We make feeding equipment for dairy barns, and customers with a stationary mixer want the last step automated. We need a rail-suspended feeding robot: a feed wagon that hangs under one overhead rail and feeds along the alley by itself.

1. Volume is 60 a year. Works cost should stay under €24,000, including one bay of track.
2. It carries 840 kg of mixed feed at about 350 kg/m³ and weighs what is on board to within 10 kg.
3. It lays feed to the left or the right without turning, in a row within 1 m of the rail's centre line.
4. Between feedings it moves loose feed back towards the barrier.
5. It travels at 0.3 m/s when full. Routes run to 150 m, with curves of 5 m radius and slopes of 1 in 100.
6. Posts stand at least 4.8 m apart along the barn. Nothing is higher than 3.1 m.
7. The robot stays within 850 mm of the rail's centre line on each side and within 4.3 m of length. The mixer fills it over an edge no higher than 2.3 m. Empty, it weighs at most 1,150 kg, for our barn lifting gear.
8. Alley floors are uneven by up to 15 mm.
9. People and cattle share the alley. It must stop before a hard part reaches anyone in its path, with stop functions to PL d. One broken suspension part must not drop the wagon.
10. Supply is 400 V three-phase, with 3.8 kW of motors. Electrics are to IP54; the air is damp, dusty and carries ammonia.
11. Two people with hand tools must be able to change bearings and clear a blockage on site.
12. We are a sheet-metal and welding shop with a small machine shop. There is no money for dies or moulds.

## Design

**What the load does to the suspension**

1. At 350 kg/m³, 840 kg needs 2.4 m³. My first mass budget was 860 kg for the robot and 490 kg for the track. Adding up the pieces gives about 1,020 kg for the robot, so I size for 1,020 + 840 = 1,860 kg, or 18.2 kN.
2. The hangers stand 1,800 mm apart. The middle of the feed lies about 1,510 mm behind the front one, so the rear hanger takes 84% of it, 6.9 kN. With half the empty weight that makes 12 kN, my design load for either hanger.

**Getting feed out of a box that is only just big enough**

3. The body is 980 mm wide inside, about 1.28 m deep and on average 1.93 m long behind the rollers: 2.4 m³ to the brim, of which the tail deflector takes about 0.07 m³. An auger in a trough would need sloping sides. With 400 mm slopes at 45° it loses 0.16 m² × 1.93 m = 0.31 m³, over 100 kg. A flat floor with a slatted chain keeps the volume.
4. The floor gearmotor gives 520 N m on sprockets of 60.9 mm pitch radius, a pull of 8.5 kN. The feed weighs 8.2 kN, so the pull covers a friction coefficient of 1 under it. I expect to need about 365 N m, to be tested.
5. Three rollers, leaning 20°, tear the feed loose at 190 rpm. Each has three combs set 20 mm further along from one to the next, so their 20 mm tips together cover 900 mm. One 2.2 kW motor drives the top roller, and two chains drive the others.
6. For two-sided feeding, one reversible cross belt beats two outlets with their own drives: one motor serves both sides. At 1 m/min of floor the belt gets about 7.5 kg/s and runs at 0.98 m/s, a layer of about 50 mm between its skirts.

**Pulling 1.9 t along one beam**

7. Acceleration at 0.15 m/s² takes 280 N, rolling and flange drag at 3% about 550 N, and the slope 182 N: about 1,010 N. One 0.25 kW gearmotor gives 27 N m / 41.5 mm = 650 N, so a single driven trolley fails. A larger gearbox, such as the belt's at 86 mm wide, does not fit the 79 mm between the gear hubs. Both trolleys are driven, for about 1,250 N after losses, and gears turn all eight wheels.
8. The rail is an IPE 220 on portals 5,440 mm apart. Even with all 18.2 kN at mid-span the stress is 24.8 kN m / 252 cm³ = 98 MPa and the sag 10.5 mm. The lower flange's bending under the wheels and the twist of a curved bay come on top, and have to be worked out before release. An IPE 180 would sag 22 mm; with 15 mm of uneven floor, that exceeds the 30 mm under the pusher's lip.
9. Power comes through an enclosed conductor rail. A festoon cable would have to be gathered up over 150 m and through curves.

**Weighing without bending the hangers**

10. Each hanger has a swivel pin on a thrust bearing, a 2 t load cell and a rod end. A rigid pin would be bent by the rail's slope, so the thrust bearing stands on a spherical bearing that rocks 3.5°. A 5 m curve turns the swivels 10.4°; they allow 30°. At the pin's thread relief, 21 mm across, 12 kN gives 35 MPa. Braking adds about 60 MPa of bending, from 1.9 kN at 29 mm; fatigue at this notch is still to be calculated.
11. Traction must bypass the cell. A 12 mm drag link does this; its ball slides on a vertical pin, so no weight escapes the cell. About a quarter of the traction still reaches the cell as side load, an estimate.
12. A chain with 15 mm of slack backs each hanger. I estimate 34 kN in the catch; the chain breaks at 150 kN, its 2 t hook at about 80 kN. The crossbar below governs, with about 290 MPa against 355 MPa.

**Stopping, and what the alley touches**

13. A sprung tube bow at each end trips two safety switches after 15 mm. The brakes give 2 × 4 N m × 20 / 41.5 mm = 3.9 kN, which stops the full robot in 22 mm if the wheels grip at a coefficient of 0.21. With the 15 mm and about 0.17 s of delay it then stands within 90 mm; on a wet rail it may slide further. The front bow leads the cabinet's knobs by 115 mm.
14. A slanted blade with a rubber lip pushes loose feed aside.

**Where the money goes**

15. Without dies, the body is 2 mm side walls and 3 mm end panels in S235, welded to S355 tubes. Plain 5 mm walls would add 24 kg per square metre and eat more than the whole mass margin. Stainless 304 is kept mainly for the floor, chutes and conveyor, where feed scours paint, and for the guards.

**Making it**

- Sheet and plate: laser-cut, then folded where needed. Most holes and slots are cut flat, and folds stay straight. The axle holes in the trolley plates are cut undersize and milled, since a reamer cannot follow their flat; the edges of each axle's flat are broken to clear the corners that the cutter leaves.
- Frame: sawn tube and angle, square-ended; tubes are closed by their neighbours or caps.
- Roller and floor shafts: bright bar with milled key seats, fitting bearing inserts held by grub screws.
- Wheels, axles and swivel pins: turned from heat-treated 42CrMo4; wheels and gears are hobbed, and each axle gets a milled flat.
- Wear strips: sawn HDPE. Lips, flaps and skirts: cut EPDM sheet.
- Bought: gearmotors, bearings, chains, belt, load cells, conductor, switchgear and beams.

**Putting it together and keeping it running**

1. Fit weld nuts to the flat walls, weld the body and paint it.
2. Fit wear strips. Pass in the floor shafts, close their chains and bolt on the slats. Then pass the finished rollers through the wall windows, whose radius is 165 mm against 155 mm at the tines.
3. Bolt on cheeks and bearings, then add roller chains, drives and guards.
4. Build the cross conveyor on a bench and lift it in from below.
5. Fit trunking, bumpers and the cabinet.
6. Erect the track, run on the trolleys, lift the wagon, pin it and fit the pusher.

Trolley cables hang in loops long enough for the swivels. Floor and belt cables run down trunking on the nose. Roller and floor bearings are bolted from outside into captive nuts, and a hatch in each wall opens the space before the rollers.

**Check against the brief**

- Cost: not costed; a sum against €24,000 is due before release. Laser-cut, folded and sawn parts without dies, one belt for both sides and limited stainless serve it.
- Payload: not shown. Brim-full, the volume above less the deflector's share gives only about 820 kg; a filling trial must reach 840 kg, or the rim must rise. Weighing to 10 kg: to be tested.
- Feed row: feed leaving the drum at 505 mm flies about 0.3 m and lands near 0.81 m. To be tested with real feed.
- Moving feed back: partly missed. The blade works only on the forward run and only towards the left, and it ends 0.6 m from the rail's centre. Before release, blades must form a long diamond under the wagon, pointed fore and aft, to serve both sides on both runs; their reach in curves and their room under the belt motor have to be worked out.
- Speed: met, 70 rpm × π × 83 mm = 0.30 m/s. Slope: met without the blade's push, about 1,010 N against 1,250 N; that push must be measured and stay under 240 N. Routes: met for power, as 150 m of 18 mm² copper lose about 2.5 V at 9.6 A. Curves: met at the swivels, not shown for the rail; wheels geared together will scrub, so wear and the pull left for a slope in a curve are to be tested.
- Post spacing: met, 5.44 m against 4.8 m. Height: met, 2.78 m against 3.1 m.
- Width: met on the straight, 737 mm of 850 mm at the roller motor. In a 5 m curve the wagon's middle cuts in by 82 mm, which makes about 820 mm; with a leaning wagon that is to be tested. Length: met, 3.89 m of 4.3 m over the bows. Filling edge: met, 2,057 mm of 2,300 mm over the cable loops.
- Mass: about 1,020 kg of 1,150 kg without the new blades and the scanners, to be weighed with them.
- Uneven floor: met with a level load, 30 mm against 25.5 mm. A one-sided load rolls the wagon, and the rubber lip may touch.
- Stopping: to be tested ahead of the bow. Missed beside it: the bow is 1,032 mm wide, while outlets and drives stick out further. Missed below it too: nothing senses a body lower than the bar, 0.69 m up. Before release, a PL d laser scanner at each end must watch the robot's full width, down to a lying body and further ahead than it slides on a wet rail. How far that is and whether loose feed sets it off have to be tested, and it adds cost. PL d: to be validated.
- Broken hanger: backed by chains, to be tested.
- Motors: met, 3.8 kW in total. IP54: glands, filters and sensors comply; the rest is to be tested. Ammonia: open, since the fan draws barn air over the switchgear. Closed cooling must replace it, unless the makers approve their devices for such air.
- Service: met for the roller and floor bearings and the hatches; time on site to be tested. Not shown for the drum bearings, which come off with their take-up plates; a trial is due. Missed for the wheel bearings. They are pressed in and need a workshop, so the axles slide into the trolley plates with 0.05 mm of play, held by their nuts and kept from turning by a flat, and a spare wheel comes complete with axle and bearing. But the rail's web is in an axle's way, so its plate must come off first; before release, how to prop the wagon has to be worked out, and the change tried by hand.
- Belt take-up: at the outer end of their travel, the take-up plates reach 505 + 50 + 10 = 565 mm from the middle. The plates that carry the conveyor begin at 568 mm beside them, so 3 mm stays free; at 565 mm they would touch.
- What is still due before release is not in the model yet: it has the single slanted blade, the fan that draws in barn air, no scanners and no prop for the wagon.

design.py (build123d, millimetres) builds the pieces and their assembly, and ends with product, the parts list, where each made piece names the folder of its shop programs. Its other words: bodies: what moves as one, the first standing still; joins: how the copies of a body hold; joints: a tree, each at 0 in the pose drawn; stops: copies that meet at the end of a range; loops: pins that close a linkage; couples: gears, screws, belts and cables; springs: their two ends; cables: drawn only; order: each copy with the way it comes from, and how far; show: about six seconds of the product at work; stands: false if it is held, hung or bolted down; mounted: what a wall, door or bench holds; along: threaded on before the wire is fixed; carries: the load of its use; yearly: how many are made in a year; spec: the ratings, loads, sizes and flows of such a product; drives: what moves each axis; tools: tool points with their payload; tolerances: datums, sizes and fits that matter, by piece. Part 1 of 6:

FILE: design.py
"""Rail-suspended barn feeding robot, with one bay of its track.

A floor chain pushes the feed against three dosing rollers, which throw it on a reversible cross belt.
x runs across the alley, y along the rail from the nose crease backward, z up from the floor.
"""

import math
from collections import defaultdict, namedtuple
from functools import cache

from build123d import *


Beam = namedtuple("Beam", "height width web flange root")
Tube = namedtuple("Tube", "w h wall")
Key = namedtuple("Key", "width height length depth")  # DIN 6885 A, with the depth of its seat in the shaft
Unit = namedtuple("Unit", "bore side bolts hole flange hub height seat rim ring_from ring_to grub_at")
Motor = namedtuple("Motor", "flange body length top box box_turn")
Gearbox = namedtuple("Gearbox", "half worm lift width reach bore hub circle screw arm arm_angle collar key motor")
Clinch = namedtuple("Clinch", "hole body height")
Hexagon = namedtuple("Hexagon", "pitch flats head flange nut_flats")

# Track
RAIL = Beam(220, 110, 5.9, 9.2, 12)  # IPE 220
RAIL_Y, RAIL_L, RAIL_Z = -2650, 7600, 2440  # one bay of the barn's rail
RAIL_TOP = RAIL_Z + RAIL.height
PORTAL_BEAM = Beam(120, 120, 6.5, 11, 12)  # HEB 120
PORTAL_POST = Tube(100, 100, 4)
PORTAL_X, PORTAL_YS = 1190, (-790, 4650)
FOOT, FOOT_T, ANCHOR_PITCH = 200, 12, 148
STIFFENER_T, STIFFENER_PITCH = 6, 88
CLAMP_X, CLAMP_Y, CLAMP_H = 63, 38, 22
BRACKET, BRACKET_XS, BRACKET_YS = Tube(40, 25, 3), (-175, 205), (-2450, -650, 1150, 2950, 4800)
TAG_X = -155
CONDUCTOR_X, CONDUCTOR_Z, CONDUCTOR_W, CONDUCTOR_H, CONDUCTOR_WALL = 175, 2530, 51, 86, 3
STRIP_ZS, STRIP_H, STRIP_T = (28, 58), 12, 1.5  # copper strips in the conductor
FEED_BOX_L = 90
TRAVEL = (-2300, 2000)  # between the end stops
STOP, STOP_H, STOP_Z, STOP_BOLTS = Tube(65, 100, 10), 60, 120, (45, 80)  # the collector trolley passes under them
BUFFER_D, BUFFER_H, BUFFER_X, BUFFER_STUD = 70, 70, 37, (12, 20)

# Body: the outline is the inside of the sheets
WALL_X, WALL_T, PANEL_T, PANEL_HALF, HOOD_HALF = 490, 2, 3, 535, 555
SKIN_X = WALL_X + WALL_T
TOP_Z, NOSE_Z, KNEE_Z, APRON_Z, OUTLET_Z, SILL_Z = 2025, 1410, 790, 655, 660, 540
BROW_Y, APRON_Y, HOOD_TOP, HOOD_RIM = 260, 113, 112, 40
BODY_L, PAYLOAD = 3060, 840  # kg of feed
NOSE_LEAN = math.atan2(APRON_Y, NOSE_Z - KNEE_Z)
HOOD_LEAN = math.atan2(BROW_Y, TOP_Z - NOSE_Z)
HOOD_FOLD = math.pi / 2 - HOOD_LEAN
HOOD_L = BROW_Y / math.sin(HOOD_LEAN) + PANEL_T * math.tan(HOOD_FOLD / 2)
LIP_XS, LIP_SCREWS, LIP_LEG, LIP_T = (305, 549), (350, 450), 65, 1.5
BEAD_D, BEAD_WALL, BEAD_X, BEAD_L = 20, 1.5, 540, 600  # along the hood's side edges
FRAME, SILL, BEAM = Tube(40, 80, 2.5), Tube(40, 60, 2.5), Tube(80, 80, 4)
HOOP_YS, MID_POST_Y = (400, 2500), 1600
TOP_RAIL_Y = 266
CHUTE_T, CHUTE_HALF, CHUTE_BOLTS = 2, 485, (-450, 0, 450)
CHUTE_V, DEFLECTOR_V = -574, -200  # bolt rows, measured along the end panels from their crease
HATCH_Y, HATCH_Q, HATCH_ZS, HATCH_LAP = 475, -250, (1345, 1875), 17  # bolt lines of the hatches before the rollers
CONDUIT_D, CONDUIT_WALL, CONDUIT_Y, CONDUIT_L = 32, 1.5, 1080, 760
GROMMET_D, GROMMET_X, GROMMET_Y, GROMMET_Z = 40, 432.5, 150, 748
TRUNK, TRUNK_V, TRUNK_ACROSS, TRUNK_DOWN = Tube(75, 50, 2.5), -3, 200, 597
TRUNK_X = GROMMET_X + TRUNK.w / 2
TRUNK_SCREW_EDGE, TRUNK_ACROSS_SCREWS, TRUNK_DOWN_SCREWS = 61, (100, 175), (120, 500)
TRUNK_ACCESS, TRUNK_RELIEF = 14, 22
COVER, COVER_Z, COVER_L = Tube(70, 50, 3), 697, 88
JUNCTION, JUNCTION_Z = (76, 140, 50), 1085
PAD, PAD_SCREWS = (30, 184, 8), 160  # tapped pads on the thin frame tubes
TAIL_GUARD_Y, TAIL_GUARD_L, TAIL_GUARD_PADS = 2275, 665, (110, 560)
LOOP_H = 16  # from a cable loop's foot to its middle
REAR_STOP_Z, REAR_STOP_SCREWS, REAR_STOP_H = 1520, 92, 55

# Fasteners and bought units
HEX = {  # DIN 6921 and DIN 6923
    6: Hexagon(1, 10, 6.6, 14.2, 10),
    8: Hexagon(1.25, 13, 8.1, 18, 13),
    10: Hexagon(1.5, 15, 9.2, 22.3, 15),
    12: Hexagon(1.75, 16, 11.5, 26.6, 18),
    16: Hexagon(2, 21, 14.4, 35, 24),
}
WELD_PLATE = (30, 30, 2)  # of a weld nut
SLAT_NUT, BEARING_NUT = (11, 5), (19, 10)  # weld nuts DIN 929, M6 and M12: across flats, height
JACK_SCREW_L, DRAW_SCREW_L, JACK_HEAD = 60, 100, (16, 6.4)  # ISO 4017 M10, threaded to the head
BUTTON_HEAD, SKIRT_SCREW_L = (10.5, 3.3), 16  # ISO 7380 M6
PAN_HEAD = {3: (5.6, 2.4), 4: (8, 3.1), 4.2: (8, 3.5), 5: (9.5, 3.7)}
CLINCH = {4: Clinch(5.4, 7.9, 2), 5: Clinch(6.35, 8.7, 2)}
LOCK_NUT = {5: (8, 4.7, 6.2), 6: (10, 5.2, 7), 8: (13, 6.8, 9.2), 12: (18, 10.8, 14.4)}  # ISO 7040: across flats, hexagon, overall
STUD_L = 15
GRUB_L = {6: 8, 8: 10}
CLEAR = {3: 3.2, 4: 4.5, 5: 5.5, 6: 6.6, 8: 9, 10: 11, 12: 13.5, 16: 17.5}
KEY_6, KEY_8, KEY_10, KEY_12 = Key(6, 6, 32, 3.5), Key(8, 7, 50, 4), Key(10, 8, 25, 5), Key(12, 8, 50, 5)
LONG_KEY_10, LONG_KEY_12 = Key(10, 8, 80, 5), Key(12, 8, 80, 5)
UCF207 = Unit(35, 117, 92, 14, 16, 90, 34, 72, 46.1, 1.5, 44.4, 38.5)
UCF208 = Unit(40, 130, 102, 16, 16, 100, 36, 80, 51.8, 2, 51.2, 43.2)
PFL205 = Unit(25, 95, 76, 9, 4, 57, 11, 52, 33.7, -5.5, 21.5, 16)
TRAVEL_DRIVE = Gearbox(50, -40, 0, 70, 75, 20, 30, 75, 6, 120, 180, 4, KEY_6, Motor(105, 138, 260, 112, 94, 180))
FLOOR_DRIVE = Gearbox(95, -87, -28, 130, 174, 40, 55, 115, 8, 200, 225, 14, LONG_KEY_12, Motor(105, 138, 213, 135, 94, 180))
ROLLER_DRIVE = Gearbox(86, 75, 0, 112, 165, 35, 50, 115, 8, 200, 85, 14, LONG_KEY_10, Motor(160, 196, 312, 150, 105, 180))
BELT_DRIVE = Gearbox(60, 50, 0, 86, 100, 25, 40, 85, 8, 150, 225, 14, KEY_8, Motor(120, 156, 237, 124, 98, 90))
ARM_T, ARM_EYE, ARM_BUSH_L, TORQUE_PIN_D, TORQUE_PIN_L, HUB_PROUD = 5, 42, 15, 30, 125, 4
BONDED_BUSH, ARM_BOSS_D, ARM_BOSS_Z = (30.2, 50, 40), 65, -13  # in the torque arms of floor and rollers
SENSOR_D, SENSOR_PITCH, SENSOR_L, SENSOR_TAIL = 12, 1, 50, 10  # M12 x 1 proximity switch
GLAND_D, GLAND_H, GLAND_STUD, BUTTON_D = 20, 27, 9, 22  # M20 x 1.5 and M22 x 1.5
CASE_THREAD_L, COWL_SHARE, SPROCKET_GRUB, BOX_LUG_T = 14, 0.38, 15, 3
SHOULDER_D, SHOULDER_L, PIVOT_HOLE, PIVOT_BORE = 10, 40, 10.1, 10.2  # ISO 7379, and the holes that hold it and that turn on it
KEY_ROOM, RELIEF_W, BUSH_GRIP = 0.3, 4, 0.6

# Trolleys: heights from the rail's underside
HANGER_YS = (550, 2350)
PLATE_X, PLATE_T = 83, 12
TREAD_D, TREAD_X, GUIDE_D, GUIDE_X, WHEEL_Y = 83, 24, 105, 57.5, 72  # the flanges pass a rail that is rolled 4 mm over width
MODULE, TEETH, BACKLASH, GEAR_X, GEAR_W = 3, 44, 0.25, 61, 20
GEAR_D = MODULE * (TEETH + 2)
GEAR_HUB_D, GEAR_HUB_X, GEAR_GRUB, GEAR_KEY_X = 40, 39.5, 11, 60
WHEEL_Z = RAIL.flange + TREAD_D / 2
MESH_ANGLE = math.acos(WHEEL_Y / (MODULE * TEETH))
DRIVE_Z = WHEEL_Z - MODULE * TEETH * math.sin(MESH_ANGLE)
WHEEL_BEARING, BEARING_X, WHEEL_BORE = (25, 52, 20.6), 31, 44  # 3205-2RS
AXLE_COLLAR, AXLE_PILOT, AXLE_THREAD, AXLE_OUT, AXLE_X = 32, 20, 16, 32, 26
AXLE_FLAT = 8.5  # from the axle's middle to the flat that keeps it from turning in its plate; the thread passes under it
SHAFT_GROOVE, BORE_GROOVE = (23.9, 1.3), (55, 2.15)  # DIN 471 25 and DIN 472 52
DRIVE_BUSH_D, RUNNING_PLAY, PRESS_FIT = 23, 0.05, 0.04
TIE_Y = -TRAVEL_DRIVE.arm
PULSE_R, PULSE_HOLES, PULSE_D, PULSE_DEPTH = 48, 8, 16, 6  # what the wheel sensor counts
PULSE_AT = (-WHEEL_Y - PULSE_R, WHEEL_Z)
DROP_STOP_T, DROP_STOP_Y, PLATE_HALF, PLATE_NOSE, BUFFER_LUG_Y = 8, 146, 150, 165, 150
CROSSHEAD_W, CROSSHEAD_H, CROSSHEAD_Z, CROSSHEAD_BOLTS = 90, 35, -146.5, 40
DOWEL_D, DOWEL_L, DOWEL_HOLE, DOWEL_PITCH = 8, 24, 8.02, 72  # ISO 2338; they set both plates in line on the crosshead
THRUST, THRUST_SUNK = (25, 42, 11), 9.5  # 51105
ROCKER, ROCKER_RING_W, ROCKER_SPHERE, ROCKER_CENTRE = (25, 47, 15), 14, 42.5, 16  # angular contact spherical plain bearing GAC 25, ISO 12240-2
ROCKER_SEAT, ROCKER_SUNK, ROCKER_LEAD_IN = 46.98, THRUST_SUNK + ROCKER[2], 0.5  # 47 N7
SWIVEL_HOLE, SWIVEL_HEAD_D = 32, 49  # the pin rocks 3.5 degrees each way, until its head, which roofs the bearings, meets the crosshead
SWIVEL_Z = RAIL_Z + CROSSHEAD_Z - THRUST_SUNK + THRUST[2]
SWIVEL_HEAD, SWIVEL_SHANK, SWIVEL_L, SWIVEL = 10, 35, 88, 30
CELL, CELL_Z, CELL_THREAD, CELL_PITCH, JAM_NUT_H = (76, 38, 100), 2132.5, 24, 2, 12
PLATE_THREAD_L, PIN_HEAD, PIN_END = 22, 32, 6
LINK_T, LINK_L, LINK_FLOAT, DRAG_POST_D = 12, HANGER_YS[0] - HOOP_YS[0], 8, 45
LINK_BALL, LINK_SEAT, DRAG_PIN_IN, DRAG_PIN_OUT = (20, 29, 16), 35, 30, 40  # spherical plain bearing GE 20, ISO 12240-1
POST_PAD = (90, 58, 10)
DRAG_POST_L = CELL_Z + CELL[2] - LINK_FLOAT - TOP_Z - POST_PAD[2]
LUG_T, LUG_H, LUG_GAP, HANGER_PIN_D = 12, 40, 31.5, 25
HANGER_GRIP = LUG_GAP + 2 * LUG_T + 2.5  # the circlip's groove clears lugs that are rolled thick, welded and painted
HOOK_R, HOOK_WIRE, HOOK_SHANK, HOOK_X, EYE_R, EYE_WIRE = 30, 8, 32, 32, 15, 6
SAFETY_WIRE, SAFETY_PITCH, SAFETY_INSIDE, SAFETY_LINKS = 11, 64, 18, 4  # it hangs 15 mm slack, and catches the full wagon with 34 kN
SAFETY_AT, SAFETY_LUG, SAFETY_GAP = (90, -140), (50, 50, 10), 19.5  # the chain's bolt from the swivel; a lug's width, height to the bolt, thickness
SAFETY_BOLT_D = 16  # a shoulder screw, so that its nut does not draw the lugs together
ROD_END_BALL, READER = (25, 42.8, 31), (55, 90, 40)
COLLECTOR_Y, COLLECTOR_L, CROSS_PLATE_T = -14, 244, 6
COLLECTOR_WHEEL_D, COLLECTOR_WHEEL_X, COLLECTOR_WHEEL_YS, COLLECTOR_TIE_Y = 60, 30, (54, 184), 204
COLLECTOR_WHEEL_Z = RAIL.flange + COLLECTOR_WHEEL_D / 2
WHEEL_RECESS = (18, PLATE_X - SHOULDER_L - COLLECTOR_WHEEL_X + 0.3)  # sinks the screw's head
TOW_X, TOW_L = -58, HANGER_YS[0] + TIE_Y - COLLECTOR_Y - COLLECTOR_TIE_Y
READER_AT, READER_SCREWS = (-190, -62), ((-172, -40), (-172, -62))
COLLECTOR_SCREWS, HOME_TAB_Z, HOME_Y = ((198, -85), (198, -117)), -58, -22
SHOE_BOX, SHOE_Y, SHOE_Z = (40, 70, 55), 65, 20  # the current collector's terminal box, its middle and its underside
FORK_T, FORK_W, FORK_Z, FORK_PLAY, FORK_RIM = 4, 30, 50, (12, 3), 12  # the fork tows that box, and leaves it free across and in height
FORK_LOBE_R, SHOE_PLAY, SHOE_ROLLER_D = 7, 0.3, 20  # two lobes push the box, so that it can turn in curves
BRUSH, BRUSH_X, BRUSH_PITCH = (30, 8), 15, 60

# Floor conveyor and dosing rollers
PITCH, CHAIN_ROLLER, CHAIN_INNER, CHAIN_OUTER, CHAIN_H, CHAIN_WAIST = 19.05, 12.07, 11.7, 19.4, 16.1, 12.9  # 12B-1
TOOTH_W, FLOOR_HUB, ROLLER_HUB = 11, (70, 40), (65, 30)
HEAD_Y, HEAD_Z, FLOOR_TEETH, FLOOR_SPAN, CHAIN_X = 790, 700, 20, 102, 457
TAIL_Y = HEAD_Y + FLOOR_SPAN * PITCH
FLOOR_R = PITCH / 2 / math.sin(math.pi / FLOOR_TEETH)
TAB_HOLE, TAB_H, TAB_T, TAB_REACH = 19.05, 13.5, 2, 27  # attachment A1, ISO 606, from the chain's centre lines
SLAT, SLAT_HALF, SLAT_BEVEL, SLAT_LINKS = Tube(30, 25, 3), 445.5, 10, range(2, FLOOR_SPAN, 14)
SLAT_SCREW_X, TAB_RISE = CHAIN_X - TAB_HOLE, TAB_H - TAB_T
FLOOR_Z, FLOOR_T, FLOOR_L, BEARER_YS = 744.5, 3, 1870, (885, 1440, 1995, 2550)
WEAR, WEAR_YS, WEAR_SCREWS = (25, 8, 890), (870, 1765), (60, 445, 830)
GUIDE, GUIDE_Y, GUIDE_Z, RETURN_X, RETURN_W, RETURN_T = Tube(40, 20, 4), 830, 620.5, 463, 20, 10
WEAR_SINK, RETURN_PILOT, GUIDE_HOLE = 12.2, 3.2, 4.8  # for ISO 10642 M5, sunk 0.5, and for tapping screws 4.2
GUIDE_L = sum(WEAR_YS) + WEAR[2] - 2 * GUIDE_Y
PANS, PAN_L, PAN_T, PAN_HALF, PAN_RIM = 3, 480, 1, 456, 12  # they shut the slats' return run in from below
PAN_SCREW_X, PAN_SCREWS = 479, (75, 452.5)
CHEEK_T, GUSSET_T = 5, 8
BEARING_FACE = SKIN_X + CHEEK_T
FLOOR_SHAFT_X, HEAD_SHAFT_X, FLOOR_DRIVE_X = 551, 708, 562
TAIL_PLATE, TAIL_BOLTS, TAKE_UP, DRAW_BLOCK_Y = (310, 170), (224, 120), 50, 140  # the travel takes up 2.3 % of chain wear
TAKE_UP_AT = (TAIL_Y + TAKE_UP / 2, HEAD_Z)
JACK_BLOCK, JACK_H = (25, 30, 20), 16
COUNT_D, COUNT_T, COUNT_R, COUNT_HOLES, COUNT_HOLE_D = 76, 4, 27, 6, 14  # the disc on the tail shaft that the floor sensor counts
COUNT_GAP, COUNT_THREAD_L, SENSOR_GAP = 3, 16, 1.5
ROLLER_Y, ROLLER_Z, ROLLER_LEAN, ROLLER_TEETH, ROLLER_SPAN = 770, 945, math.radians(20), 16, 19
ROLLER_PITCH = ROLLER_SPAN * PITCH
ROLLER_R = PITCH / 2 / math.sin(math.pi / ROLLER_TEETH)
ROLLER_D, ROLLER_WALL, ROLLER_HALF, DISC_X, DISC_T, WINDOW_R = 168, 2, 485, 462, 6, 165
WRAP_RING_D, WRAP_RING_L = 177.8, 22
COMBS, COMB_T, COMB_BACK, TINES, TINE_R, TINE_TIP, TINE_ROOT = 3, 5, 20, 15, 155, 20, 40
TINE_PITCH = COMBS * TINE_TIP  # each comb is set one tip further along, so that together they mill the whole width
STAR_RIM, STAR_T, STARS, STAR_PITCH = 104, 3, 5, 200
ROLLER_END_X, ROLLER_SHAFT_X, TOP_SHAFT_X, ROLLER_DRIVE_X, ROLLER_CHAIN_XS = 545, 620, 709, 583, (552, 590)
TENSIONER_D, TENSIONER_BORE, TENSIONER_L = 40, 16.3, 108.5
SLEEVE_D, SLEEVE_WALL, SLEEVE_L = 16, 2.5, TENSIONER_L + 1  # the acetal roller keeps end play on a warm day
TENSIONER_S, TENSIONER_Q = 125, CHAIN_H / 2 + TENSIONER_D / 2 - ROLLER_R  # inside the loop, on the slack strand
SLIDE_W, SLIDE_T, SLIDE_EDGE, SLIDE_BOLTS, SLIDE_TRAVEL = 60, 12, 15, (36, 16), 62  # the travel takes up 2.2 % of chain wear
GUARD_X, GUARD_T, GUARD_HALF, GUARD_ZS, GUARD_HEEL_Z, GUARD_FOOT = 713.5, 1.5, 130, (745, 1722), 800, 30
GUARD_SCREWS = ((0, -150), (350, -150), (700, -150), (0, 150), (480, 150))
NECK_R, NECK_X = 60, ROLLER_DRIVE_X + ROLLER_DRIVE.width / 2  # guard and filler close round the gearbox's neck, with gaps of 8 mm at most
FILLER_T, FILLER_HALF, FILLER_SCREW = 4, 90, (75, 18)
NECK_S = 2 * ROLLER_PITCH + (GUARD_HALF * math.sin(ROLLER_LEAN) - ROLLER_DRIVE.worm) / math.cos(ROLLER_LEAN)

# Cross conveyor: heights on its sides count from the drums' axes
CONVEYOR_YS, SIDE_T, SIDE_HALF, REAR_SIDE_HALF, SIDE_DEPTH = (110, 670), 2, 575, 610, 55
CONVEYOR_W = CONVEYOR_YS[1] - CONVEYOR_YS[0]
CONVEYOR_Y = sum(CONVEYOR_YS) / 2
GROOVE = (80, -35)  # the fold that stiffens the front side
DRUM_X, DRUM_Z, DRUM_D, DRUM_TUBE, DRUM_BORE, DRUM_L, CROWN, CROWN_L = 505, 415, 100, 101.6, 91.6, 520, 0.5, 130
DRUM_DISC_Y, DRUM_SHAFT_Y, DRIVE_DRUM_END, IDLER_END, BELT_DRIVE_Y, IDLER_SENSOR_Y = 244, 81, 842, 732, 740, 715
IDLER_NOTCH = Key(12, 8, 24, 5)  # what the belt sensor counts
IDLER_SENSOR_X = 52
BELT_W, BELT_T, BED_HALF = 500, 3, 440
BELT_TOP = DRUM_Z + DRUM_D / 2 + BELT_T
SKIRT_YS, SKIRT_T, SKIRT_REACH, SKIRT_EDGE, SKIRT_BOLTS = (185, 628), 3, 73, 15, range(-450, 451, 225)  # rubber skirts on the belt
REAR_CHUTE_ANGLE, REAR_CHUTE_L, REAR_CHUTE_LAP, REAR_CHUTE_LIP = 38, 155, 50, 22
PLOUGH_L, PLOUGH_ANGLE, PLOUGH_REACH, PLOUGH_BOLTS = 700, 45, 30, (-320, -110, 110, 320)
RUBBER_GAP, BELT_PIN_L, BELT_PIN_THREAD_L, BELT_TAKE_UP = 0.3, 85, 30, 20
TRAY_BOLTS = [(x, -32) for x in (-215, -70, 70, 215)]
CLAMP_BOLT_XS, TAKE_UP_L, TAKE_UP_W, TAKE_UP_T, JACK_X = (360, 410), 200, 100, 5, 275
CARRIER_T, CARRIER_HALF, CARRIER_ZS, CARRIER_GAP, CARRIER_BAND = 4, 675, (340, 690), 568, 80  # the gap clears the take-up plates by 3 mm at the end of their travel
FRONT_HANG, REAR_HANG, HOOD_BOLT = [(540, 630)], [(590, 390), (590, 440)], (600, 670)
OUTLET_XS, OUTLET_RIM = (536, 668), 35
FLAP, FLAP_STRIP, FLAP_BOLTS, FLAP_EDGE = (550, 300, 4), (550, 28, 3), (-230, 0, 230), 15
SILL_Y = CONVEYOR_YS[1] + CARRIER_T
SILL_L = BODY_L - APRON_Y - SILL_Y

# Feed pusher
PUSHER_AT, PUSHER_ANGLE, PUSHER_L, PUSHER_T, PUSHER_ZS = (190, 500), math.radians(35), 1350, 4, (70, 265)
PUSHER_LIP, PUSHER_LIP_Z, PUSHER_BOLT_Z, PUSHER_BOLTS = (100, 8), 30, 100, range(45, 1350, 210)
LIP_STRIP = (30, 3)
PUSHER_BEARER, PUSHER_YS = Tube(60, 60, 6), (1000, 1370)
LEG_T, LEG_W, LEG_Z, LEG_BOLTS, LEG_BOLT_Z = 6, 110, 140, (45, 88), 574

# Bumpers: u stands square to the end panel, v runs up along it
BUMPER_X, BUMPER_V, BUMPER_SWING = 505, -424, 20
BUMPER_BRACKET, BUMPER_BRACKET_L, PIVOT_U, BUMPER_SENSOR_U = Tube(40, 40, 4), 185, 65, 172
# The bow leads the cabinet's knobs by 115 mm; it trips within 15 mm, and the full robot stands 75 mm later
BOW_D, BOW_WALL, BOW_R, BOW_U, BOW_REACH, BOW_DROP, BOW_RAKE = 22, 1.5, 66, 195, 185, 245, math.radians(25)
LEVER_T, BOSS_D, BOSS_L = 10, 16, 31
SPRING_D, SPRING_WIRE, SPRING_COILS, SPRING_L, SPRING_FREE, SPRING_V = 24, 3, 9, 55, 72, -45
SPIGOT_D, SPIGOT_L, SPIGOT_PILOT, BUMPER_CABLE_X = 17, 12, 10, 390

# Cabinet: x to the right, y up, z from its back toward the door
CABINET, CABINET_T, CABINET_DEPTH, CABINET_Y, CABINET_Z = 600, 1.5, 250, -10, 1710
SHELL_DEPTH, OPENING, RIM_Z, DOOR_DEPTH, GASKET_T = 230, 560, 244.3, 18, 6
STANDOFFS, STANDOFF_L, MOUNTING, MOUNTING_T = (500, 440), 20, 540, 2
MOUNTING_Z = CABINET_T + STANDOFF_L + MOUNTING_T
HANGER_T, HANGER_EDGE = 4, 32
HAT_L, HAT_SCREWS, HAT_RAILS = 360, (-170, 0, 170), ((55, 150), (0, -30), (0, -170))
BOARD, BOARD_AT, BOARD_HOLES, BOARD_LIFT, BOARD_STANDOFF_D = (90, 70, 1.6), (-190, 150), (80, 60), 8, 4.2
CELL_TERMINAL_X, BOARD_WIRE_Z = 17, MOUNTING_Z + BOARD_LIFT + BOARD[2] + 3
PANEL_AT, PANEL_BEZEL, PANEL_CUTOUT, PANEL_SCREWS = (0, -62), (196, 134), (166, 116), (182, 110)
STOP_AT, RESET_AT, SWITCH_AT, LOCKS, BUTTON_HOLE = (0, -232), (0, 104), (-200, 175), ((-258, 205), (-258, -205)), 22.3
HINGE_AT, HINGE_YS, DOOR_SWING = (306.5, 231), (-200, 200), 203
HINGE_SCREWS, HINGE_FLAG_T = ((13, -15), (27, -15)), 3  # behind and below the hinge's middle
DOOR_KEEPER, KEEPER_X, KEEPER_Z = (40, 15.5, 4), 245, 235  # 3 mm under the rim, it keeps the shut door on its hinge pins
GLAND_HOLE, ROOF_GLAND_Z, BASE_GLAND_Z = 20.3, 70, 110
ROOF_GLANDS, BASE_GLANDS = range(-240, 121, 40), range(60, 181, 40)
VENT, VENT_T, VENT_CUTOUT, VENT_SCREWS, FAN_DEPTH, FAN_AT, EXHAUST_AT = 120, 14, 92, 106, 25, (155, 115), (0, 190)
EARTH_L, WALL_EARTH, DOOR_EARTH = 14, (-240, 45), (248, -232)
STYLUS_AT, STYLUS_Z, STYLUS_L = (0, -395), CABINET_DEPTH + 6, 70
BEACON_AT, AERIAL_AT, SOUNDER_Y, SIDE_GLAND_Y, SIDE_FITTING_Z = (0, 150), (-270, 150), 200, -100, 120
HAT_W, HAT_H, CLIP_DEPTH, LOCK_L, CAM_T, BEZEL_T, LEGEND_T = 35, 7.5, 4, 21.5, 3, 10, 1.5
COLLAR_H, STOP_STROKE, HINGE_PIN_L, PANEL_DEPTH, SCREEN = 11, 5, 12, 35, (160, 96, 3)
BUTTON_BLOCK, SWITCH_BLOCK, SOUNDER, BEACON_D, BEACON_ZS = (30, 44, 46), (52, 60, 60), (90, 70, 60), 66, (90, 148, 170)
SOUNDER_LID, INVERTER = 12, (72, 170, 135)
MODULES = {  # switchgear as width, height and depth, with its hat rail and its place along it
    "Roller inverter": (INVERTER, 0, -120),
    "Travel inverter": (INVERTER, 0, -40),
    "Floor inverter": (INVERTER, 0, 40),
    "Belt inverter": (INVERTER, 0, 120),
    "Controller": ((130, 100, 75), 1, -85),
    "Safety relay": ((45, 100, 115), 1, 20),
    "Power supply": ((40, 100, 110), 1, 90),
    "Terminal row": ((70, 60, 48), 2, 120),
    "Contactor": ((45, 80, 86), 2, -22, 30),
    "Circuit breaker": ((54, 85, 70), 2, -80),
    "Cabinet heater": ((40, 70, 60), 2, -140),
}
SHIELD, SHIELD_Z, SHIELD_BOLTS = (580, 180), 222, ((-230, 204), (230, 204))

BASE = (Align.CENTER, Align.CENTER, Align.MIN)
TOP = (Align.CENTER, Align.CENTER, Align.MAX)
CUT = Mode.SUBTRACT
X, Y, Z = Vector(1, 0, 0), Vector(0, 1, 0), Vector(0, 0, 1)
SIDES = (-1, 1)


def frame(origin, z=Z, x=None):
    """A place with its z along the given way."""
    return Plane(origin, x_dir=x if x is not None else (Y if abs(Vector(z).X) > 0.99 else X), z_dir=z).location


def stack(s, q=0):
    """The point (y, z) that lies s up the roller stack from the lowest roller and q behind it."""
    sin, cos = math.sin(ROLLER_LEAN), math.cos(ROLLER_LEAN)
    return ROLLER_Y + s * sin + q * cos, ROLLER_Z + s * cos - q * sin


def stack_y(z, q):
    """Where the line that runs q behind the roller stack passes the height z."""
    return ROLLER_Y + (z - ROLLER_Z) * math.tan(ROLLER_LEAN) + q / math.cos(ROLLER_LEAN)


def corners(width, height, at=(0, 0)):
    return [(at[0] + i * width / 2, at[1] + k * height / 2) for i in SIDES for k in SIDES]


def mirrored(points):
    return [(side * x, y) for side in SIDES for x, y in points]


ROLLERS = [stack(k * ROLLER_PITCH) for k in range(3)]
TENSIONERS = [stack(k * ROLLER_PITCH + TENSIONER_S, TENSIONER_Q) for k in range(2)]
TENSIONER_BOLTS = [stack(k * ROLLER_PITCH + TENSIONER_S + side * SLIDE_BOLTS[1], TENSIONER_Q + SLIDE_BOLTS[0]) for k in range(2) for side in SIDES]
HATCH_BOLTS = [(y, z) for z in (HATCH_ZS[0], sum(HATCH_ZS) / 2, HATCH_ZS[1]) for y in (HATCH_Y, stack_y(z, HATCH_Q))]
CHEEK_BOLTS = [*(stack(s, q) for s in (60, 300, 540, 780) for q in (-190, 190)), stack(915), (960, 640), (645, 812)]
FLOOR_PIN_AT = (HEAD_Y + FLOOR_DRIVE.arm * math.sqrt(0.5), HEAD_Z + FLOOR_DRIVE.arm * math.sqrt(0.5))
ROLLER_PIN_AT = tuple(Vector(ROLLERS[2]) + (X * ROLLER_DRIVE.arm).rotate(Axis.Z, -ROLLER_DRIVE.arm_angle))[:2]
BELT_PIN_AT = (DRUM_X + BELT_DRIVE.arm * math.sqrt(0.5), DRUM_Z + BELT_DRIVE.arm * math.sqrt(0.5))
BED_BOLTS = [(0, 8), *TRAY_BOLTS, *mirrored([(x, 0) for x in CLAMP_BOLT_XS])]
TRUNK_SCREWS = [
    *((TRUNK_X - along, TRUNK_V - TRUNK_SCREW_EDGE) for along in TRUNK_ACROSS_SCREWS),
    *((TRUNK_X - TRUNK_SCREW_EDGE, TRUNK_V - along) for along in TRUNK_DOWN_SCREWS),
]
STOP_YS = [y + travel + end * (BUFFER_LUG_Y + PLATE_T / 2 + BUFFER_H) for end, y, travel in zip(SIDES, HANGER_YS, TRAVEL)]
HINGE_HOLES = [(CABINET / 2, y + up, HINGE_AT[1] - back) for y in HINGE_YS for back, up in HINGE_SCREWS]
FLOOR_KEY_X = CHAIN_X + (TOOTH_W - FLOOR_HUB[1]) / 2
ROLLER_KEY_XS = [x + (ROLLER_HUB[1] - TOOTH_W) / 2 for x in ROLLER_CHAIN_XS]

# Keyed shafts: diameter, both ends, and each key with its middle
Shaft = namedtuple("Shaft", "d start end keys")
PLATE_OUT = PLATE_X + PLATE_T
DRIVE_SHAFT = Shaft(TRAVEL_DRIVE.bore - RUNNING_PLAY, -PLATE_OUT, PLATE_OUT, [(KEY_6, k * GEAR_KEY_X) for k in (-1, 0, 1)])
TAIL_SHAFT = Shaft(UCF208.bore, -FLOOR_SHAFT_X, FLOOR_SHAFT_X, [(KEY_12, side * FLOOR_KEY_X) for side in SIDES])
HEAD_SHAFT = Shaft(UCF208.bore, -FLOOR_SHAFT_X, HEAD_SHAFT_X, [*TAIL_SHAFT.keys, (LONG_KEY_12, FLOOR_DRIVE_X + FLOOR_DRIVE.width / 2)])
ROLLER_SHAFT = Shaft(UCF207.bore, -ROLLER_END_X, ROLLER_SHAFT_X, [(KEY_10, x) for x in ROLLER_KEY_XS])
TOP_SHAFT = Shaft(UCF207.bore, -ROLLER_END_X, TOP_SHAFT_X, [(KEY_10, ROLLER_KEY_XS[0]), (LONG_KEY_10, ROLLER_DRIVE_X + ROLLER_DRIVE.width / 2)])
DRUM_SHAFT = Shaft(PFL205.bore, DRUM_SHAFT_Y - CONVEYOR_Y, DRIVE_DRUM_END - CONVEYOR_Y, [(KEY_8, BELT_DRIVE_Y + BELT_DRIVE.width / 2 - CONVEYOR_Y)])
IDLER_SHAFT = Shaft(PFL205.bore, DRUM_SHAFT.start, IDLER_END - CONVEYOR_Y, [(IDLER_NOTCH, IDLER_SENSOR_Y - CONVEYOR_Y)])

# Sawn lengths of the frame
TOP_RAIL_L, LINTEL_L, INSIDE_W = BODY_L - TOP_RAIL_Y, CONVEYOR_YS[1] - APRON_Y, 2 * WALL_X
FRONT_POST_L, SIDE_POST_L = (TOP_Z - FRAME.h - z - SILL.h for z in (OUTLET_Z, SILL_Z))
CROSSBAR_L, TOP_BEAM_L, PORTAL_POST_L = 2 * SKIN_X, HOOP_YS[1] - HOOP_YS[0] - BEAM.w, RAIL_TOP - FOOT_T

# Sketch planes
SIDE_VIEW = Pos(-HEAD_Y, -HEAD_Z)  # cheeks and guard are drawn in (y, z), with the head shaft as their origin
WALL_ORIGIN = (BODY_L / 2, NOSE_Z)
NOSE_OUT = Vector(0, -math.cos(NOSE_LEAN), -math.sin(NOSE_LEAN))
SLOPE = frame(NOSE_OUT * PANEL_T, NOSE_OUT)  # outer face of an end panel, from its crease
SPIGOTS = [SLOPE * Pos(side * BUMPER_X, BUMPER_V + SPRING_V) for side in SIDES]
HOOD_ROOF = Pos(0, HOOD_L) * Rot(math.degrees(HOOD_FOLD) + 180, 0, 0)  # top of the hood, in the hood's own frame
FRONT_SKIRT = frame((0, SKIRT_YS[0], BELT_TOP + RUBBER_GAP + SKIRT_REACH), -Y)  # each skirt's row of screws, with y up along it
REAR_SKIRT = Pos(0, SKIRT_YS[1], BELT_TOP + RUBBER_GAP) * Rot(REAR_CHUTE_ANGLE, 0, 0) * Pos(0, SKIRT_REACH)
PLOUGH_BLADE = frame((0, 0, RUBBER_GAP + PLOUGH_REACH - DRUM_D / 2), -Y)


# ---------------------------------------------------------------- shared features


def folded(points, t, radius=None):
    """Section of a folded sheet: one face runs through the points, the metal lies to its left."""
    radius = radius or t
    near = [Vector(*p) for p in points]
    ways = [(b - a).normalized() for a, b in zip(near, near[1:])]
    lefts = [Z.cross(way) for way in ways]
    far = [p + (a + b) * (t / (1 + a.dot(b))) for p, a, b in zip(near, lefts[:1] + lefts, lefts + lefts[-1:])]
    with BuildSketch() as section:
        Polygon(*near, *far[::-1], align=None)
        for k in range(1, len(near) - 1):
            inner, outer = (far[k], near[k]) if ways[k - 1].cross(ways[k]).Z > 0 else (near[k], far[k])
            fillet(section.vertices().sort_by_distance(inner)[0], radius)
            fillet(section.vertices().sort_by_distance(outer)[0], radius + t)
    return section.sketch


def flange(a, b, t, height, *further):
    """Folds a flange up from the edge a to b of a sheet that lies to its left; further points are (outward, up)."""
    along = Vector(*b) - Vector(*a)
    section = folded([(0, 0), (2 * t + 0.5, 0), (2 * t + 0.5, height), *((2 * t + 0.5 + u, h) for u, h in further)], t)
    outward = along.cross(Z).normalized()
    extrude(frame(Vector(*a) - outward * 0.5, -along, outward) * section, along.length, dir=along.normalized())


def outline(points, radius=0):
    """A flat outline, with its corners rounded."""
    turning = sum(a[0] * b[1] - a[1] * b[0] for a, b in zip(points, [*points[1:], points[0]]))
    with BuildSketch() as flat:
        Polygon(*(points if turning > 0 else points[::-1]), align=None)
        if radius:
            fillet(flat.vertices(), radius)
    return flat.sketch


def teardrop(big, small, length):
    """Two discs, at the origin and at x = length, with their tangents."""
    sin = (big - small) / length
    cos = math.sqrt(1 - sin * sin)
    with BuildSketch() as flat:
        Circle(big)
        with Locations((length, 0)):
            Circle(small)
        Polygon((big * sin, -big * cos), (length + small * sin, -small * cos), (length + small * sin, small * cos), (big * sin, big * cos), align=None)
    return flat.sketch


def half_section(points):
    """Half the section of a turned piece, from (diameter, z) points."""
    return Plane.XZ * outline([(d / 2, z) for d, z in points])


def pin_section(d, start, end, edge=1):
    return half_section([(0, start), (d - 2 * edge, start), (d, start + edge), (d, end - edge), (d - 2 * edge, end), (0, end)])


def ring_section(outer, inner):
    with BuildSketch() as section:
        Circle(outer / 2)
        Circle(inner / 2, mode=CUT)
    return section.sketch


def box_section(tube):
    with BuildSketch() as section:
        RectangleRounded(tube.w, tube.h, 2 * tube.wall)
        RectangleRounded(tube.w - 2 * tube.wall, tube.h - 2 * tube.wall, tube.wall, mode=CUT)
    return section.sketch


def angle_section(bar):
    return outline([(0, 0), (bar.w, 0), (bar.w, bar.wall), (bar.wall, bar.wall), (bar.wall, bar.h), (0, bar.h)])


def channel_section(bar):
    with BuildSketch() as section:
        Rectangle(bar.w, bar.h, align=(Align.CENTER, Align.MIN))
        with Locations((0, bar.wall)):
            Rectangle(bar.w - 2 * bar.wall, bar.h, align=(Align.CENTER, Align.MIN), mode=CUT)
    return section.sketch


def holes(points, d):
    """Round holes in the open sketch."""
    with Locations(*points):
        Circle(d / 2, mode=CUT)


def slots(points, travel, d, rotation=0):
    with Locations(*points):
        SlotCenterToCenter(travel, d, rotation=rotation, mode=CUT)


def drill(mouths, d, depth):
    """Holes in the open part, each down the z of its mouth."""
    with Locations(*mouths):
        Cylinder(d / 2, depth, align=TOP, mode=CUT)


def tap_blind(mouths, d, depth):
    """Blind tapped holes, drilled three pitches deeper than the thread."""
    drill(mouths, d, depth)
    drill(mouths, d - HEX[d].pitch, depth + 3 * HEX[d].pitch)


def block(xs, ys, zs, mode=Mode.ADD):
    with Locations((xs[0], ys[0], zs[0])):
        Box(xs[1] - xs[0], ys[1] - ys[0], zs[1] - zs[0], align=Align.MIN, mode=mode)


def boss(d, start, end, mode=Mode.ADD):
    with Locations((0, 0, start)):
        Cylinder(d / 2, end - start, align=BASE, mode=mode)


def key_top(d, key):
    return d / 2 - key.depth + key.height


def keyed_bore(d, key, start, end):
    boss(d, start, end, CUT)
    block((0, key_top(d, key) + KEY_ROOM), (-key.width / 2, key.width / 2), (start, end), CUT)


def keyed_shaft(shaft):
    """A shaft along z, with its key seats toward +x."""
    with BuildPart() as bar:
        revolve(pin_section(shaft.d, shaft.start, shaft.end))
        for key, z in shaft.keys:
            with BuildSketch(frame((shaft.d / 2 - key.depth, 0, z), X, Z)):
                SlotOverall(key.length, key.width)
            extrude(amount=key.height, mode=CUT)
    return bar.part


@cache
def gear_section():
    """Involute teeth at 20 degrees, one of them centred on +x."""
    pitch_r, pressure = MODULE * TEETH / 2, math.radians(20)
    base, root, tip = pitch_r * math.cos(pressure), pitch_r - 1.25 * MODULE, GEAR_D / 2

    def flank(r, tooth, side):
        roll = math.acos(base / r)
        half = (math.pi * MODULE / 2 - BACKLASH) / (2 * pitch_r) + math.tan(pressure) - pressure - math.tan(roll) + roll
        return (X * r).rotate(Axis.Z, 360 * tooth / TEETH + side * math.degrees(half))

    radii = (root, root + 0.4 * MODULE, pitch_r, tip)
    with BuildSketch() as section:
        with BuildLine():
            for k in range(TEETH):
                Spline([flank(r, k, -1) for r in radii])
                Line(flank(tip, k, -1), flank(tip, k, 1))
                Spline([flank(r, k, 1) for r in radii[::-1]])
                Line(flank(root, k, 1), flank(root, k + 1, -1))
        make_face()
    return section.sketch


def rounded_path(points, radius):
    """For each corner of a path in space: where its bend begins, its middle, and where it ends."""
    bends = []
    for before, corner, after in zip(points, points[1:], points[2:]):
        a, b = (corner - before).normalized(), (after - corner).normalized()
        half = math.radians(a.get_angle(b)) / 2
        back = radius * math.tan(half)
        bends.append((corner - a * back, corner + (b - a).normalized() * radius * (1 / math.cos(half) - 1), corner + b * back))
    return bends


# ---------------------------------------------------------------- track


def make_portal_post():
    with BuildPart() as post:
        extrude(box_section(PORTAL_POST), PORTAL_POST_L)
    return post.part


def make_portal_foot():
    with BuildPart() as foot:
        with BuildSketch():
            RectangleRounded(FOOT, FOOT, 10)
            holes(corners(ANCHOR_PITCH, ANCHOR_PITCH), CLEAR[16])
            holes([(0, 0)], 20)  # drains the post
        extrude(amount=FOOT_T)
    return foot.part


def make_portal_stiffener():
    wide, half, snipe = (PORTAL_BEAM.width - PORTAL_BEAM.web) / 2, PORTAL_BEAM.height / 2 - PORTAL_BEAM.flange - 0.3, 14
    with BuildPart() as stiffener:
        extrude(outline([(0, snipe - half), (snipe, -half), (wide, -half), (wide, half), (snipe, half), (0, half - snipe)]), STIFFENER_T / 2, both=True)
    return stiffener.part


def make_conductor_bracket():
    with BuildPart() as bracket:
        extrude(Pos(0, 0, BRACKET_XS[0]) * channel_section(BRACKET), BRACKET_XS[1] - BRACKET_XS[0])
        drill([frame((0, 0, side * CLAMP_X), -Y) for side in SIDES], CLEAR[12], BRACKET.wall)
        drill([frame((0, 0, x), -Y) for x in (TAG_X, CONDUCTOR_X)], CLEAR[8], BRACKET.wall)
    return bracket.part


def make_end_stop():
    with BuildPart() as stop:
        extrude(angle_section(STOP), STOP_H / 2, both=True)
        drill([frame((0, y, 0), -X) for y in STOP_BOLTS], CLEAR[10], STOP.wall)
        drill([frame((BUFFER_X, 0, 0), -Y)], BUFFER_STUD[0], STOP.wall)
    return stop.part


# ---------------------------------------------------------------- trolleys and hangers


def make_trolley_plate():
    low = CROSSHEAD_Z - CROSSHEAD_H - 6.5
    with BuildPart() as plate:
        with BuildSketch():
            add(outline([(-PLATE_NOSE, 130), (-PLATE_NOSE, -80), (-55, low), (55, low), (PLATE_HALF, -25), (PLATE_HALF, 130)], 25))
            holes(mirrored([(WHEEL_Y, WHEEL_Z)]), AXLE_PILOT)
            with Locations(*mirrored([(WHEEL_Y, WHEEL_Z + AXLE_FLAT)])):
                Rectangle(AXLE_PILOT, AXLE_PILOT / 4, align=(Align.CENTER, Align.MIN))  # the flat on top of each axle's hole
            holes([(0, DRIVE_Z)], DRIVE_BUSH_D)
            holes([(TIE_Y, DRIVE_Z), *mirrored([(CROSSHEAD_BOLTS / 2, CROSSHEAD_Z - CROSSHEAD_H / 2)])], CLEAR[12])
            holes(mirrored([(DOWEL_PITCH / 2, CROSSHEAD_Z - CROSSHEAD_H / 2)]), DOWEL_HOLE)
            holes([PULSE_AT], SENSOR_D)
        extrude(amount=PLATE_T)
    return plate.part


def make_drop_stop():
    """Reaches round the rail's flange: it keeps the trolley from tilting, and carries it if a wheel breaks."""
    edge, over, under = RAIL.width / 2 + 5, RAIL.flange + 2, -2.5
    with BuildPart() as stop:
        jaws = [(35, -20), (PLATE_X, -20), (PLATE_X, 28), (35, 28), (35, over), (edge, over), (edge, under), (35, under)]
        extrude(outline(jaws), DROP_STOP_T / 2, both=True)
    return stop.part


def wheel_profiles():
    """Outside and bore of a trolley wheel as (diameter, z), from the face that looks at the rail's web."""
    guide, gear, back = GUIDE_X - TREAD_X, GEAR_X - TREAD_X, GEAR_X + GEAR_W - TREAD_X
    seat, shoulder = WHEEL_BEARING[1], BEARING_X - TREAD_X + WHEEL_BEARING[2]
    outside = [(TREAD_D - 3, 0), (TREAD_D, 1.5), (TREAD_D, guide), (GUIDE_D - 2, guide), (GUIDE_D, guide + 1), (GUIDE_D, gear)]
    bore = [(seat + 1, 0), (seat, 0.5), (seat, shoulder), (WHEEL_BORE, shoulder), (WHEEL_BORE, back)]
    return outside, bore


def make_trolley_wheel():
    outside, bore = wheel_profiles()
    with BuildPart() as wheel:
        extrude(Pos(0, 0, GEAR_X - TREAD_X) * gear_section(), GEAR_W)
        revolve(half_section([(0, 0), *outside, (0, outside[-1][1])]))
        revolve(half_section([(0, 0), *bore, (0, bore[-1][1])]), mode=CUT)
        boss(BORE_GROOVE[0], BEARING_X - TREAD_X - BORE_GROOVE[1], BEARING_X - TREAD_X, CUT)
        with Locations((0, 0, bore[-1][1])), PolarLocations(PULSE_R, PULSE_HOLES):
            Cylinder(PULSE_D / 2, PULSE_DEPTH, align=TOP, mode=CUT)
            with Locations((0, 0, -PULSE_DEPTH)):
                Cone(0, PULSE_D / 2, 0.3 * PULSE_D, align=TOP, mode=CUT)  # the drill's point
    return wheel.part


def make_wheel_axle():
    seat, tip, collar = WHEEL_BEARING[0], AXLE_X - PLATE_X, BEARING_X + WHEEL_BEARING[2] - PLATE_X
    with BuildPart() as axle:
        revolve(pin_section(seat, tip, 0))
        boss(AXLE_COLLAR, collar, 0)
        revolve(pin_section(AXLE_PILOT - RUNNING_PLAY, -1, PLATE_T - RELIEF_W, 0.5))  # slides into the plate, so that a wheel can be changed on site
        block((AXLE_FLAT - RUNNING_PLAY / 2, AXLE_PILOT), (-AXLE_PILOT, AXLE_PILOT), (0, PLATE_T - RELIEF_W), CUT)
        revolve(pin_section(AXLE_THREAD, 0, AXLE_OUT, 1.5))
        extrude(Pos(0, 0, PLATE_T) * ring_section(AXLE_COLLAR, AXLE_THREAD - 3), -RELIEF_W, mode=CUT)  # thread relief
        extrude(Pos(0, 0, BEARING_X - PLATE_X) * ring_section(AXLE_COLLAR, SHAFT_GROOVE[0]), -SHAFT_GROOVE[1], mode=CUT)
    return axle.part


def make_drive_gear():
    hub, bore = GEAR_X - GEAR_HUB_X, TRAVEL_DRIVE.bore
    with BuildPart() as gear:
        extrude(Pos(0, 0, hub) * gear_section(), GEAR_W)
        revolve(pin_section(GEAR_HUB_D, 0, hub + 2))
        revolve(half_section([(0, 0), (bore + 1, 0), (bore, 0.5), (0, 0.5)]), mode=CUT)  # lead-in
        keyed_bore(bore, KEY_6, 0, hub + GEAR_W)
        drill([frame((GEAR_HUB_D / 2, 0, GEAR_GRUB), X)], 6, GEAR_HUB_D / 2 - key_top(bore, KEY_6))
    return gear.part


def make_drive_shaft():
    return keyed_shaft(DRIVE_SHAFT)


def make_tie_bar():
    with BuildPart() as bar:
        revolve(pin_section(TORQUE_PIN_D, -PLATE_X, PLATE_X))
        tap_blind([frame(Z * side * PLATE_X, Z * side) for side in SIDES], 12, PLATE_THREAD_L)
    return bar.part


def make_crosshead():
    with BuildPart() as head:
        Box(2 * PLATE_X, CROSSHEAD_W, CROSSHEAD_H, align=TOP)
        boss(SWIVEL_HOLE, -CROSSHEAD_H, 0, CUT)
        boss(ROCKER_SEAT, -ROCKER_SUNK, 0, CUT)
        chamfer(head.edges().filter_by(GeomType.CIRCLE).sort_by(Axis.Z)[-1], ROCKER_LEAD_IN)
        tap_blind([frame((x, y, -CROSSHEAD_H / 2), X * x) for x, y in corners(2 * PLATE_X, CROSSHEAD_BOLTS)], 12, PLATE_THREAD_L)
        drill([frame((x, y, -CROSSHEAD_H / 2), X * x) for x, y in corners(2 * PLATE_X, DOWEL_PITCH)], DOWEL_D, DOWEL_L - PLATE_T + 3)
    return head.part


def make_swivel_pin():
    with BuildPart() as pin:
        revolve(half_section([(0, 0), (SWIVEL_HEAD_D, 0), (SWIVEL_HEAD_D, SWIVEL_HEAD - 1), (SWIVEL_HEAD_D - 2, SWIVEL_HEAD), (0, SWIVEL_HEAD)]))
        boss(THRUST[0] - RUNNING_PLAY, -SWIVEL_SHANK, 0)
        revolve(pin_section(CELL_THREAD, -SWIVEL_L, 0, 1.5))
        extrude(Pos(0, 0, -SWIVEL_SHANK) * ring_section(THRUST[1], CELL_THREAD - 3), -RELIEF_W, mode=CUT)  # thread relief
    return pin.part


def make_hanger_pin():
    with BuildPart() as pin:
        revolve(half_section([(0, 0), (PIN_HEAD, 0), (PIN_HEAD, PIN_END - 1), (PIN_HEAD - 2, PIN_END), (0, PIN_END)]))
        revolve(pin_section(HANGER_PIN_D - RUNNING_PLAY, -HANGER_GRIP - PIN_END, 2))
        extrude(Pos(0, 0, -HANGER_GRIP) * ring_section(PIN_HEAD, SHAFT_GROOVE[0]), -SHAFT_GROOVE[1], mode=CUT)
    return pin.part


def make_hanger_lug():
    with BuildPart() as lug:
        with BuildSketch() as flat:
            Polygon((-45, 0), (45, 0), (30, LUG_H + 32), (-30, LUG_H + 32), align=None)
            fillet(flat.vertices().group_by(Axis.Y)[-1], 28)
            holes([(0, LUG_H)], HANGER_PIN_D + 0.3)
        extrude(amount=LUG_T)
    return lug.part


def make_safety_lug():
    wide, high, thick = SAFETY_LUG
    with BuildPart() as lug:
        with BuildSketch():
            Rectangle(wide, high, align=(Align.CENTER, Align.MAX))
            Circle(wide / 2)
            holes([(0, 0)], SAFETY_BOLT_D + 0.4)
        extrude(amount=thick)
    return lug.part


def make_drag_link():
    """Turns with the swivel pin; its ball slides on the drag pin, so the wagon can roll and all its weight hangs on the cell."""
    with BuildPart() as link:
        with BuildSketch():
            add(teardrop(25, LINK_SEAT / 2 + 10, LINK_L))
            holes([(0, 0)], CELL_THREAD + 0.5)
            holes([(LINK_L, 0)], LINK_SEAT - PRESS_FIT)
        extrude(amount=LINK_T)
    return link.part


def make_drag_post():
    bore = LINK_BALL[0]
    pilot, floor = bore - 2, -DRAG_PIN_IN - 2
    seat = [(0, 0), (bore + 1, 0), (bore, -0.5), (bore, -DRAG_PIN_IN), (pilot, -DRAG_PIN_IN), (pilot, floor), (0, floor - 0.18 * pilot)]
    with BuildPart() as post:
        boss(DRAG_POST_D, 0, DRAG_POST_L)
        revolve(Pos(0, 0, DRAG_POST_L) * half_section(seat), mode=CUT)
    return post.part

def make_drag_pin():
    with BuildPart() as pin:
        revolve(pin_section(LINK_BALL[0] - RUNNING_PLAY, -DRAG_PIN_IN, DRAG_PIN_OUT))
        boss(LINK_BALL[0] + PRESS_FIT, 1 - DRAG_PIN_IN, 0)
    return pin.part


def make_post_pad():  # spreads the drag post's moment to the crossbar's webs
    with BuildPart() as pad:
        with BuildSketch():
            RectangleRounded(*POST_PAD[:2], 6)
        extrude(amount=POST_PAD[2])
    return pad.part


def arm_screws(drive):
    return corners(drive.circle * math.sqrt(0.5), drive.circle * math.sqrt(0.5))


def torque_arm(drive, eye=ARM_EYE):
    with BuildPart() as arm:
        with BuildSketch():
            add(teardrop(drive.circle / 2 + 11, eye / 2 + 9, drive.arm))
            holes([(0, 0)], drive.circle - 22)
            holes([(drive.arm, 0)], eye)
            holes(arm_screws(drive), CLEAR[drive.screw])
        extrude(amount=-ARM_T)
    return arm.part


def make_travel_torque_arm():
    return torque_arm(TRAVEL_DRIVE)


def make_feed_torque_arm():
    return torque_arm(FLOOR_DRIVE, ARM_BOSS_D + 0.3)


def make_arm_boss():
    _, bore, length = BONDED_BUSH
    with BuildPart() as eye:
        revolve(half_section([(bore, 0), (ARM_BOSS_D, 0), (ARM_BOSS_D, length), (bore + 2, length), (bore, length - 1)]))
    return eye.part


def make_belt_torque_arm():
    return torque_arm(BELT_DRIVE)


def make_torque_pin():
    with BuildPart() as pin:
        revolve(pin_section(TORQUE_PIN_D, 0, TORQUE_PIN_L))
    return pin.part


def make_pin_gusset():
    root = TORQUE_PIN_D / 2
    with BuildPart() as gusset:
        extrude(outline([(root, 6), (root + 6, 0), (110, 0), (110, 10), (root + 10, 50), (root, 50)]), GUSSET_T / 2, both=True)
    return gusset.part


def make_buffer_lug():  # the flat pad on a driven trolley that meets a buffer
    low, high = STOP_Z - BUFFER_D / 2, STOP_Z + BUFFER_D / 2
    with BuildPart() as lug:
        extrude(outline([(13, low), (70, 40), (PLATE_X, 40), (PLATE_X, STOP_Z), (65, high), (13, high)]), PLATE_T / 2, both=True)
    return lug.part


def make_collector_side():
    with BuildPart() as plate:
        with BuildSketch() as flat:
            Polygon((0, -85), (COLLECTOR_L, -85), (COLLECTOR_L, 70), (90, 130), (0, 130), align=None)
            fillet(flat.vertices().filter_by_position(Axis.X, 1, COLLECTOR_L), 20)
            holes([(y, COLLECTOR_WHEEL_Z) for y in COLLECTOR_WHEEL_YS], 8)
            holes([(COLLECTOR_TIE_Y, DRIVE_Z)], CLEAR[12])
            slots([(110, -25)], 70, 60)  # lightening hole
        extrude(amount=PLATE_T)
    return plate.part


def make_collector_cross_plate():
    lower = [(-182, -75), (-105, -75), (-105, -85), (115, -85), (115, -135), (225, -135)]
    upper = [(225, -68), (115, -68), (105, -10), (-105, -10), (-105, -28), (-182, -28)]
    with BuildPart() as plate:
        with BuildSketch():
            add(outline(lower + upper, 4))
            holes(READER_SCREWS, CLEAR[6])
            holes(COLLECTOR_SCREWS, CLEAR[8])
        extrude(amount=CROSS_PLATE_T)
    return plate.part


def make_collector_fork():
    (x, _), (_, low) = COLLECTOR_SCREWS
    wide, long = (size + 2 * play for size, play in zip(SHOE_BOX, FORK_PLAY))
    with BuildPart() as fork:
        extrude(Plane.YZ.offset(x) * folded([(SHOE_Y, FORK_Z), (0, FORK_Z), (0, low - 15)], FORK_T), FORK_W / 2, both=True)
        with BuildSketch(Pos(CONDUCTOR_X, SHOE_Y, FORK_Z)):
            RectangleRounded(wide + 2 * FORK_RIM, long + 2 * FORK_RIM, 4)
        extrude(amount=-FORK_T)
        with BuildSketch(Pos(CONDUCTOR_X, SHOE_Y, FORK_Z)):
            RectangleRounded(wide, long, 3)
            holes([(0, end * (SHOE_BOX[1] / 2 + SHOE_PLAY + FORK_LOBE_R)) for end in SIDES], 2 * FORK_LOBE_R)
        extrude(amount=-FORK_T, mode=CUT)
        drill([frame((x, 0, z), -Y) for _, z in COLLECTOR_SCREWS], CLEAR[8], FORK_T)
    return fork.part


def make_home_tab():
    with BuildPart() as tab:
        with BuildSketch() as flat:
            Rectangle(32, 38, align=(Align.CENTER, Align.MAX))
            fillet(flat.vertices().group_by(Axis.Y)[0], 10)
            holes([(0, HOME_Y)], SENSOR_D)
        extrude(amount=CROSS_PLATE_T)
    return tab.part


def collector_wheel_profile():
    guide, back = GUIDE_X - COLLECTOR_WHEEL_X, PLATE_X - COLLECTOR_WHEEL_X - 0.3
    tread, rim = COLLECTOR_WHEEL_D, COLLECTOR_WHEEL_D + 18
    return [(tread - 2, 0), (tread, 1), (tread, guide), (rim, guide), (rim, guide + 8), (30, guide + 8), (30, back)]


def make_collector_wheel():
    profile = collector_wheel_profile()
    with BuildPart() as wheel:
        revolve(half_section([(PIVOT_BORE, 0), *profile, (PIVOT_BORE, profile[-1][1])]))
        boss(WHEEL_RECESS[0], 0, WHEEL_RECESS[1], CUT)
    return wheel.part


def make_tow_link():
    with BuildPart() as link:
        with BuildSketch():
            SlotCenterToCenter(TOW_L, ARM_EYE + 20)
            holes(mirrored([(TOW_L / 2, 0)]), ARM_EYE)
        extrude(amount=ARM_T / 2, both=True)
    return link.part


# ---------------------------------------------------------------- body


def hatch_outline(grow):
    low, high = HATCH_ZS[0] - grow, HATCH_ZS[1] + grow
    return outline([(HATCH_Y - grow, high), (HATCH_Y - grow, low), *((stack_y(z, HATCH_Q + grow), z) for z in (low, high))], 15)


def make_side_wall():
    rear, step = BODY_L - APRON_Y, CONVEYOR_YS[1]
    nose = [(BROW_Y, TOP_Z), (0, NOSE_Z), (APRON_Y, KNEE_Z), (APRON_Y, OUTLET_Z), (step, OUTLET_Z), (step, SILL_Z)]
    with BuildPart() as wall:
        with BuildSketch(Pos(WALL_ORIGIN).inverse()) as flat:
            Polygon(*nose, (rear, SILL_Z), (rear, KNEE_Z), (BODY_L, NOSE_Z), (BODY_L, TOP_Z), align=None)
            fillet([flat.vertices().sort_by_distance(p)[0] for p in ((BROW_Y, TOP_Z), (BODY_L, NOSE_Z))], 10)
            with Locations(*[(y, TOP_Z) for y in HOOP_YS]):
                Rectangle(BEAM.w + 0.6, 2 * BEAM.h, mode=CUT)  # the crossbars lie here
            slots([ROLLERS[1]], 2 * ROLLER_PITCH, 2 * WINDOW_R, 90 - math.degrees(ROLLER_LEAN))  # the rollers go in here
            with Locations((HEAD_Y, HEAD_Z + 50)):
                RectangleRounded(140, 240, 8, mode=CUT)
            with Locations(TAKE_UP_AT):
                RectangleRounded(140 + TAKE_UP, 140, 8, mode=CUT)
            add(hatch_outline(-HATCH_LAP), mode=CUT)
            holes(CHEEK_BOLTS + HATCH_BOLTS, CLEAR[8])
            holes(corners(*TAIL_BOLTS, TAKE_UP_AT), CLEAR[10])
            holes([(GROMMET_Y, GROMMET_Z)], GROMMET_D)
        extrude(amount=WALL_T)
    return wall.part
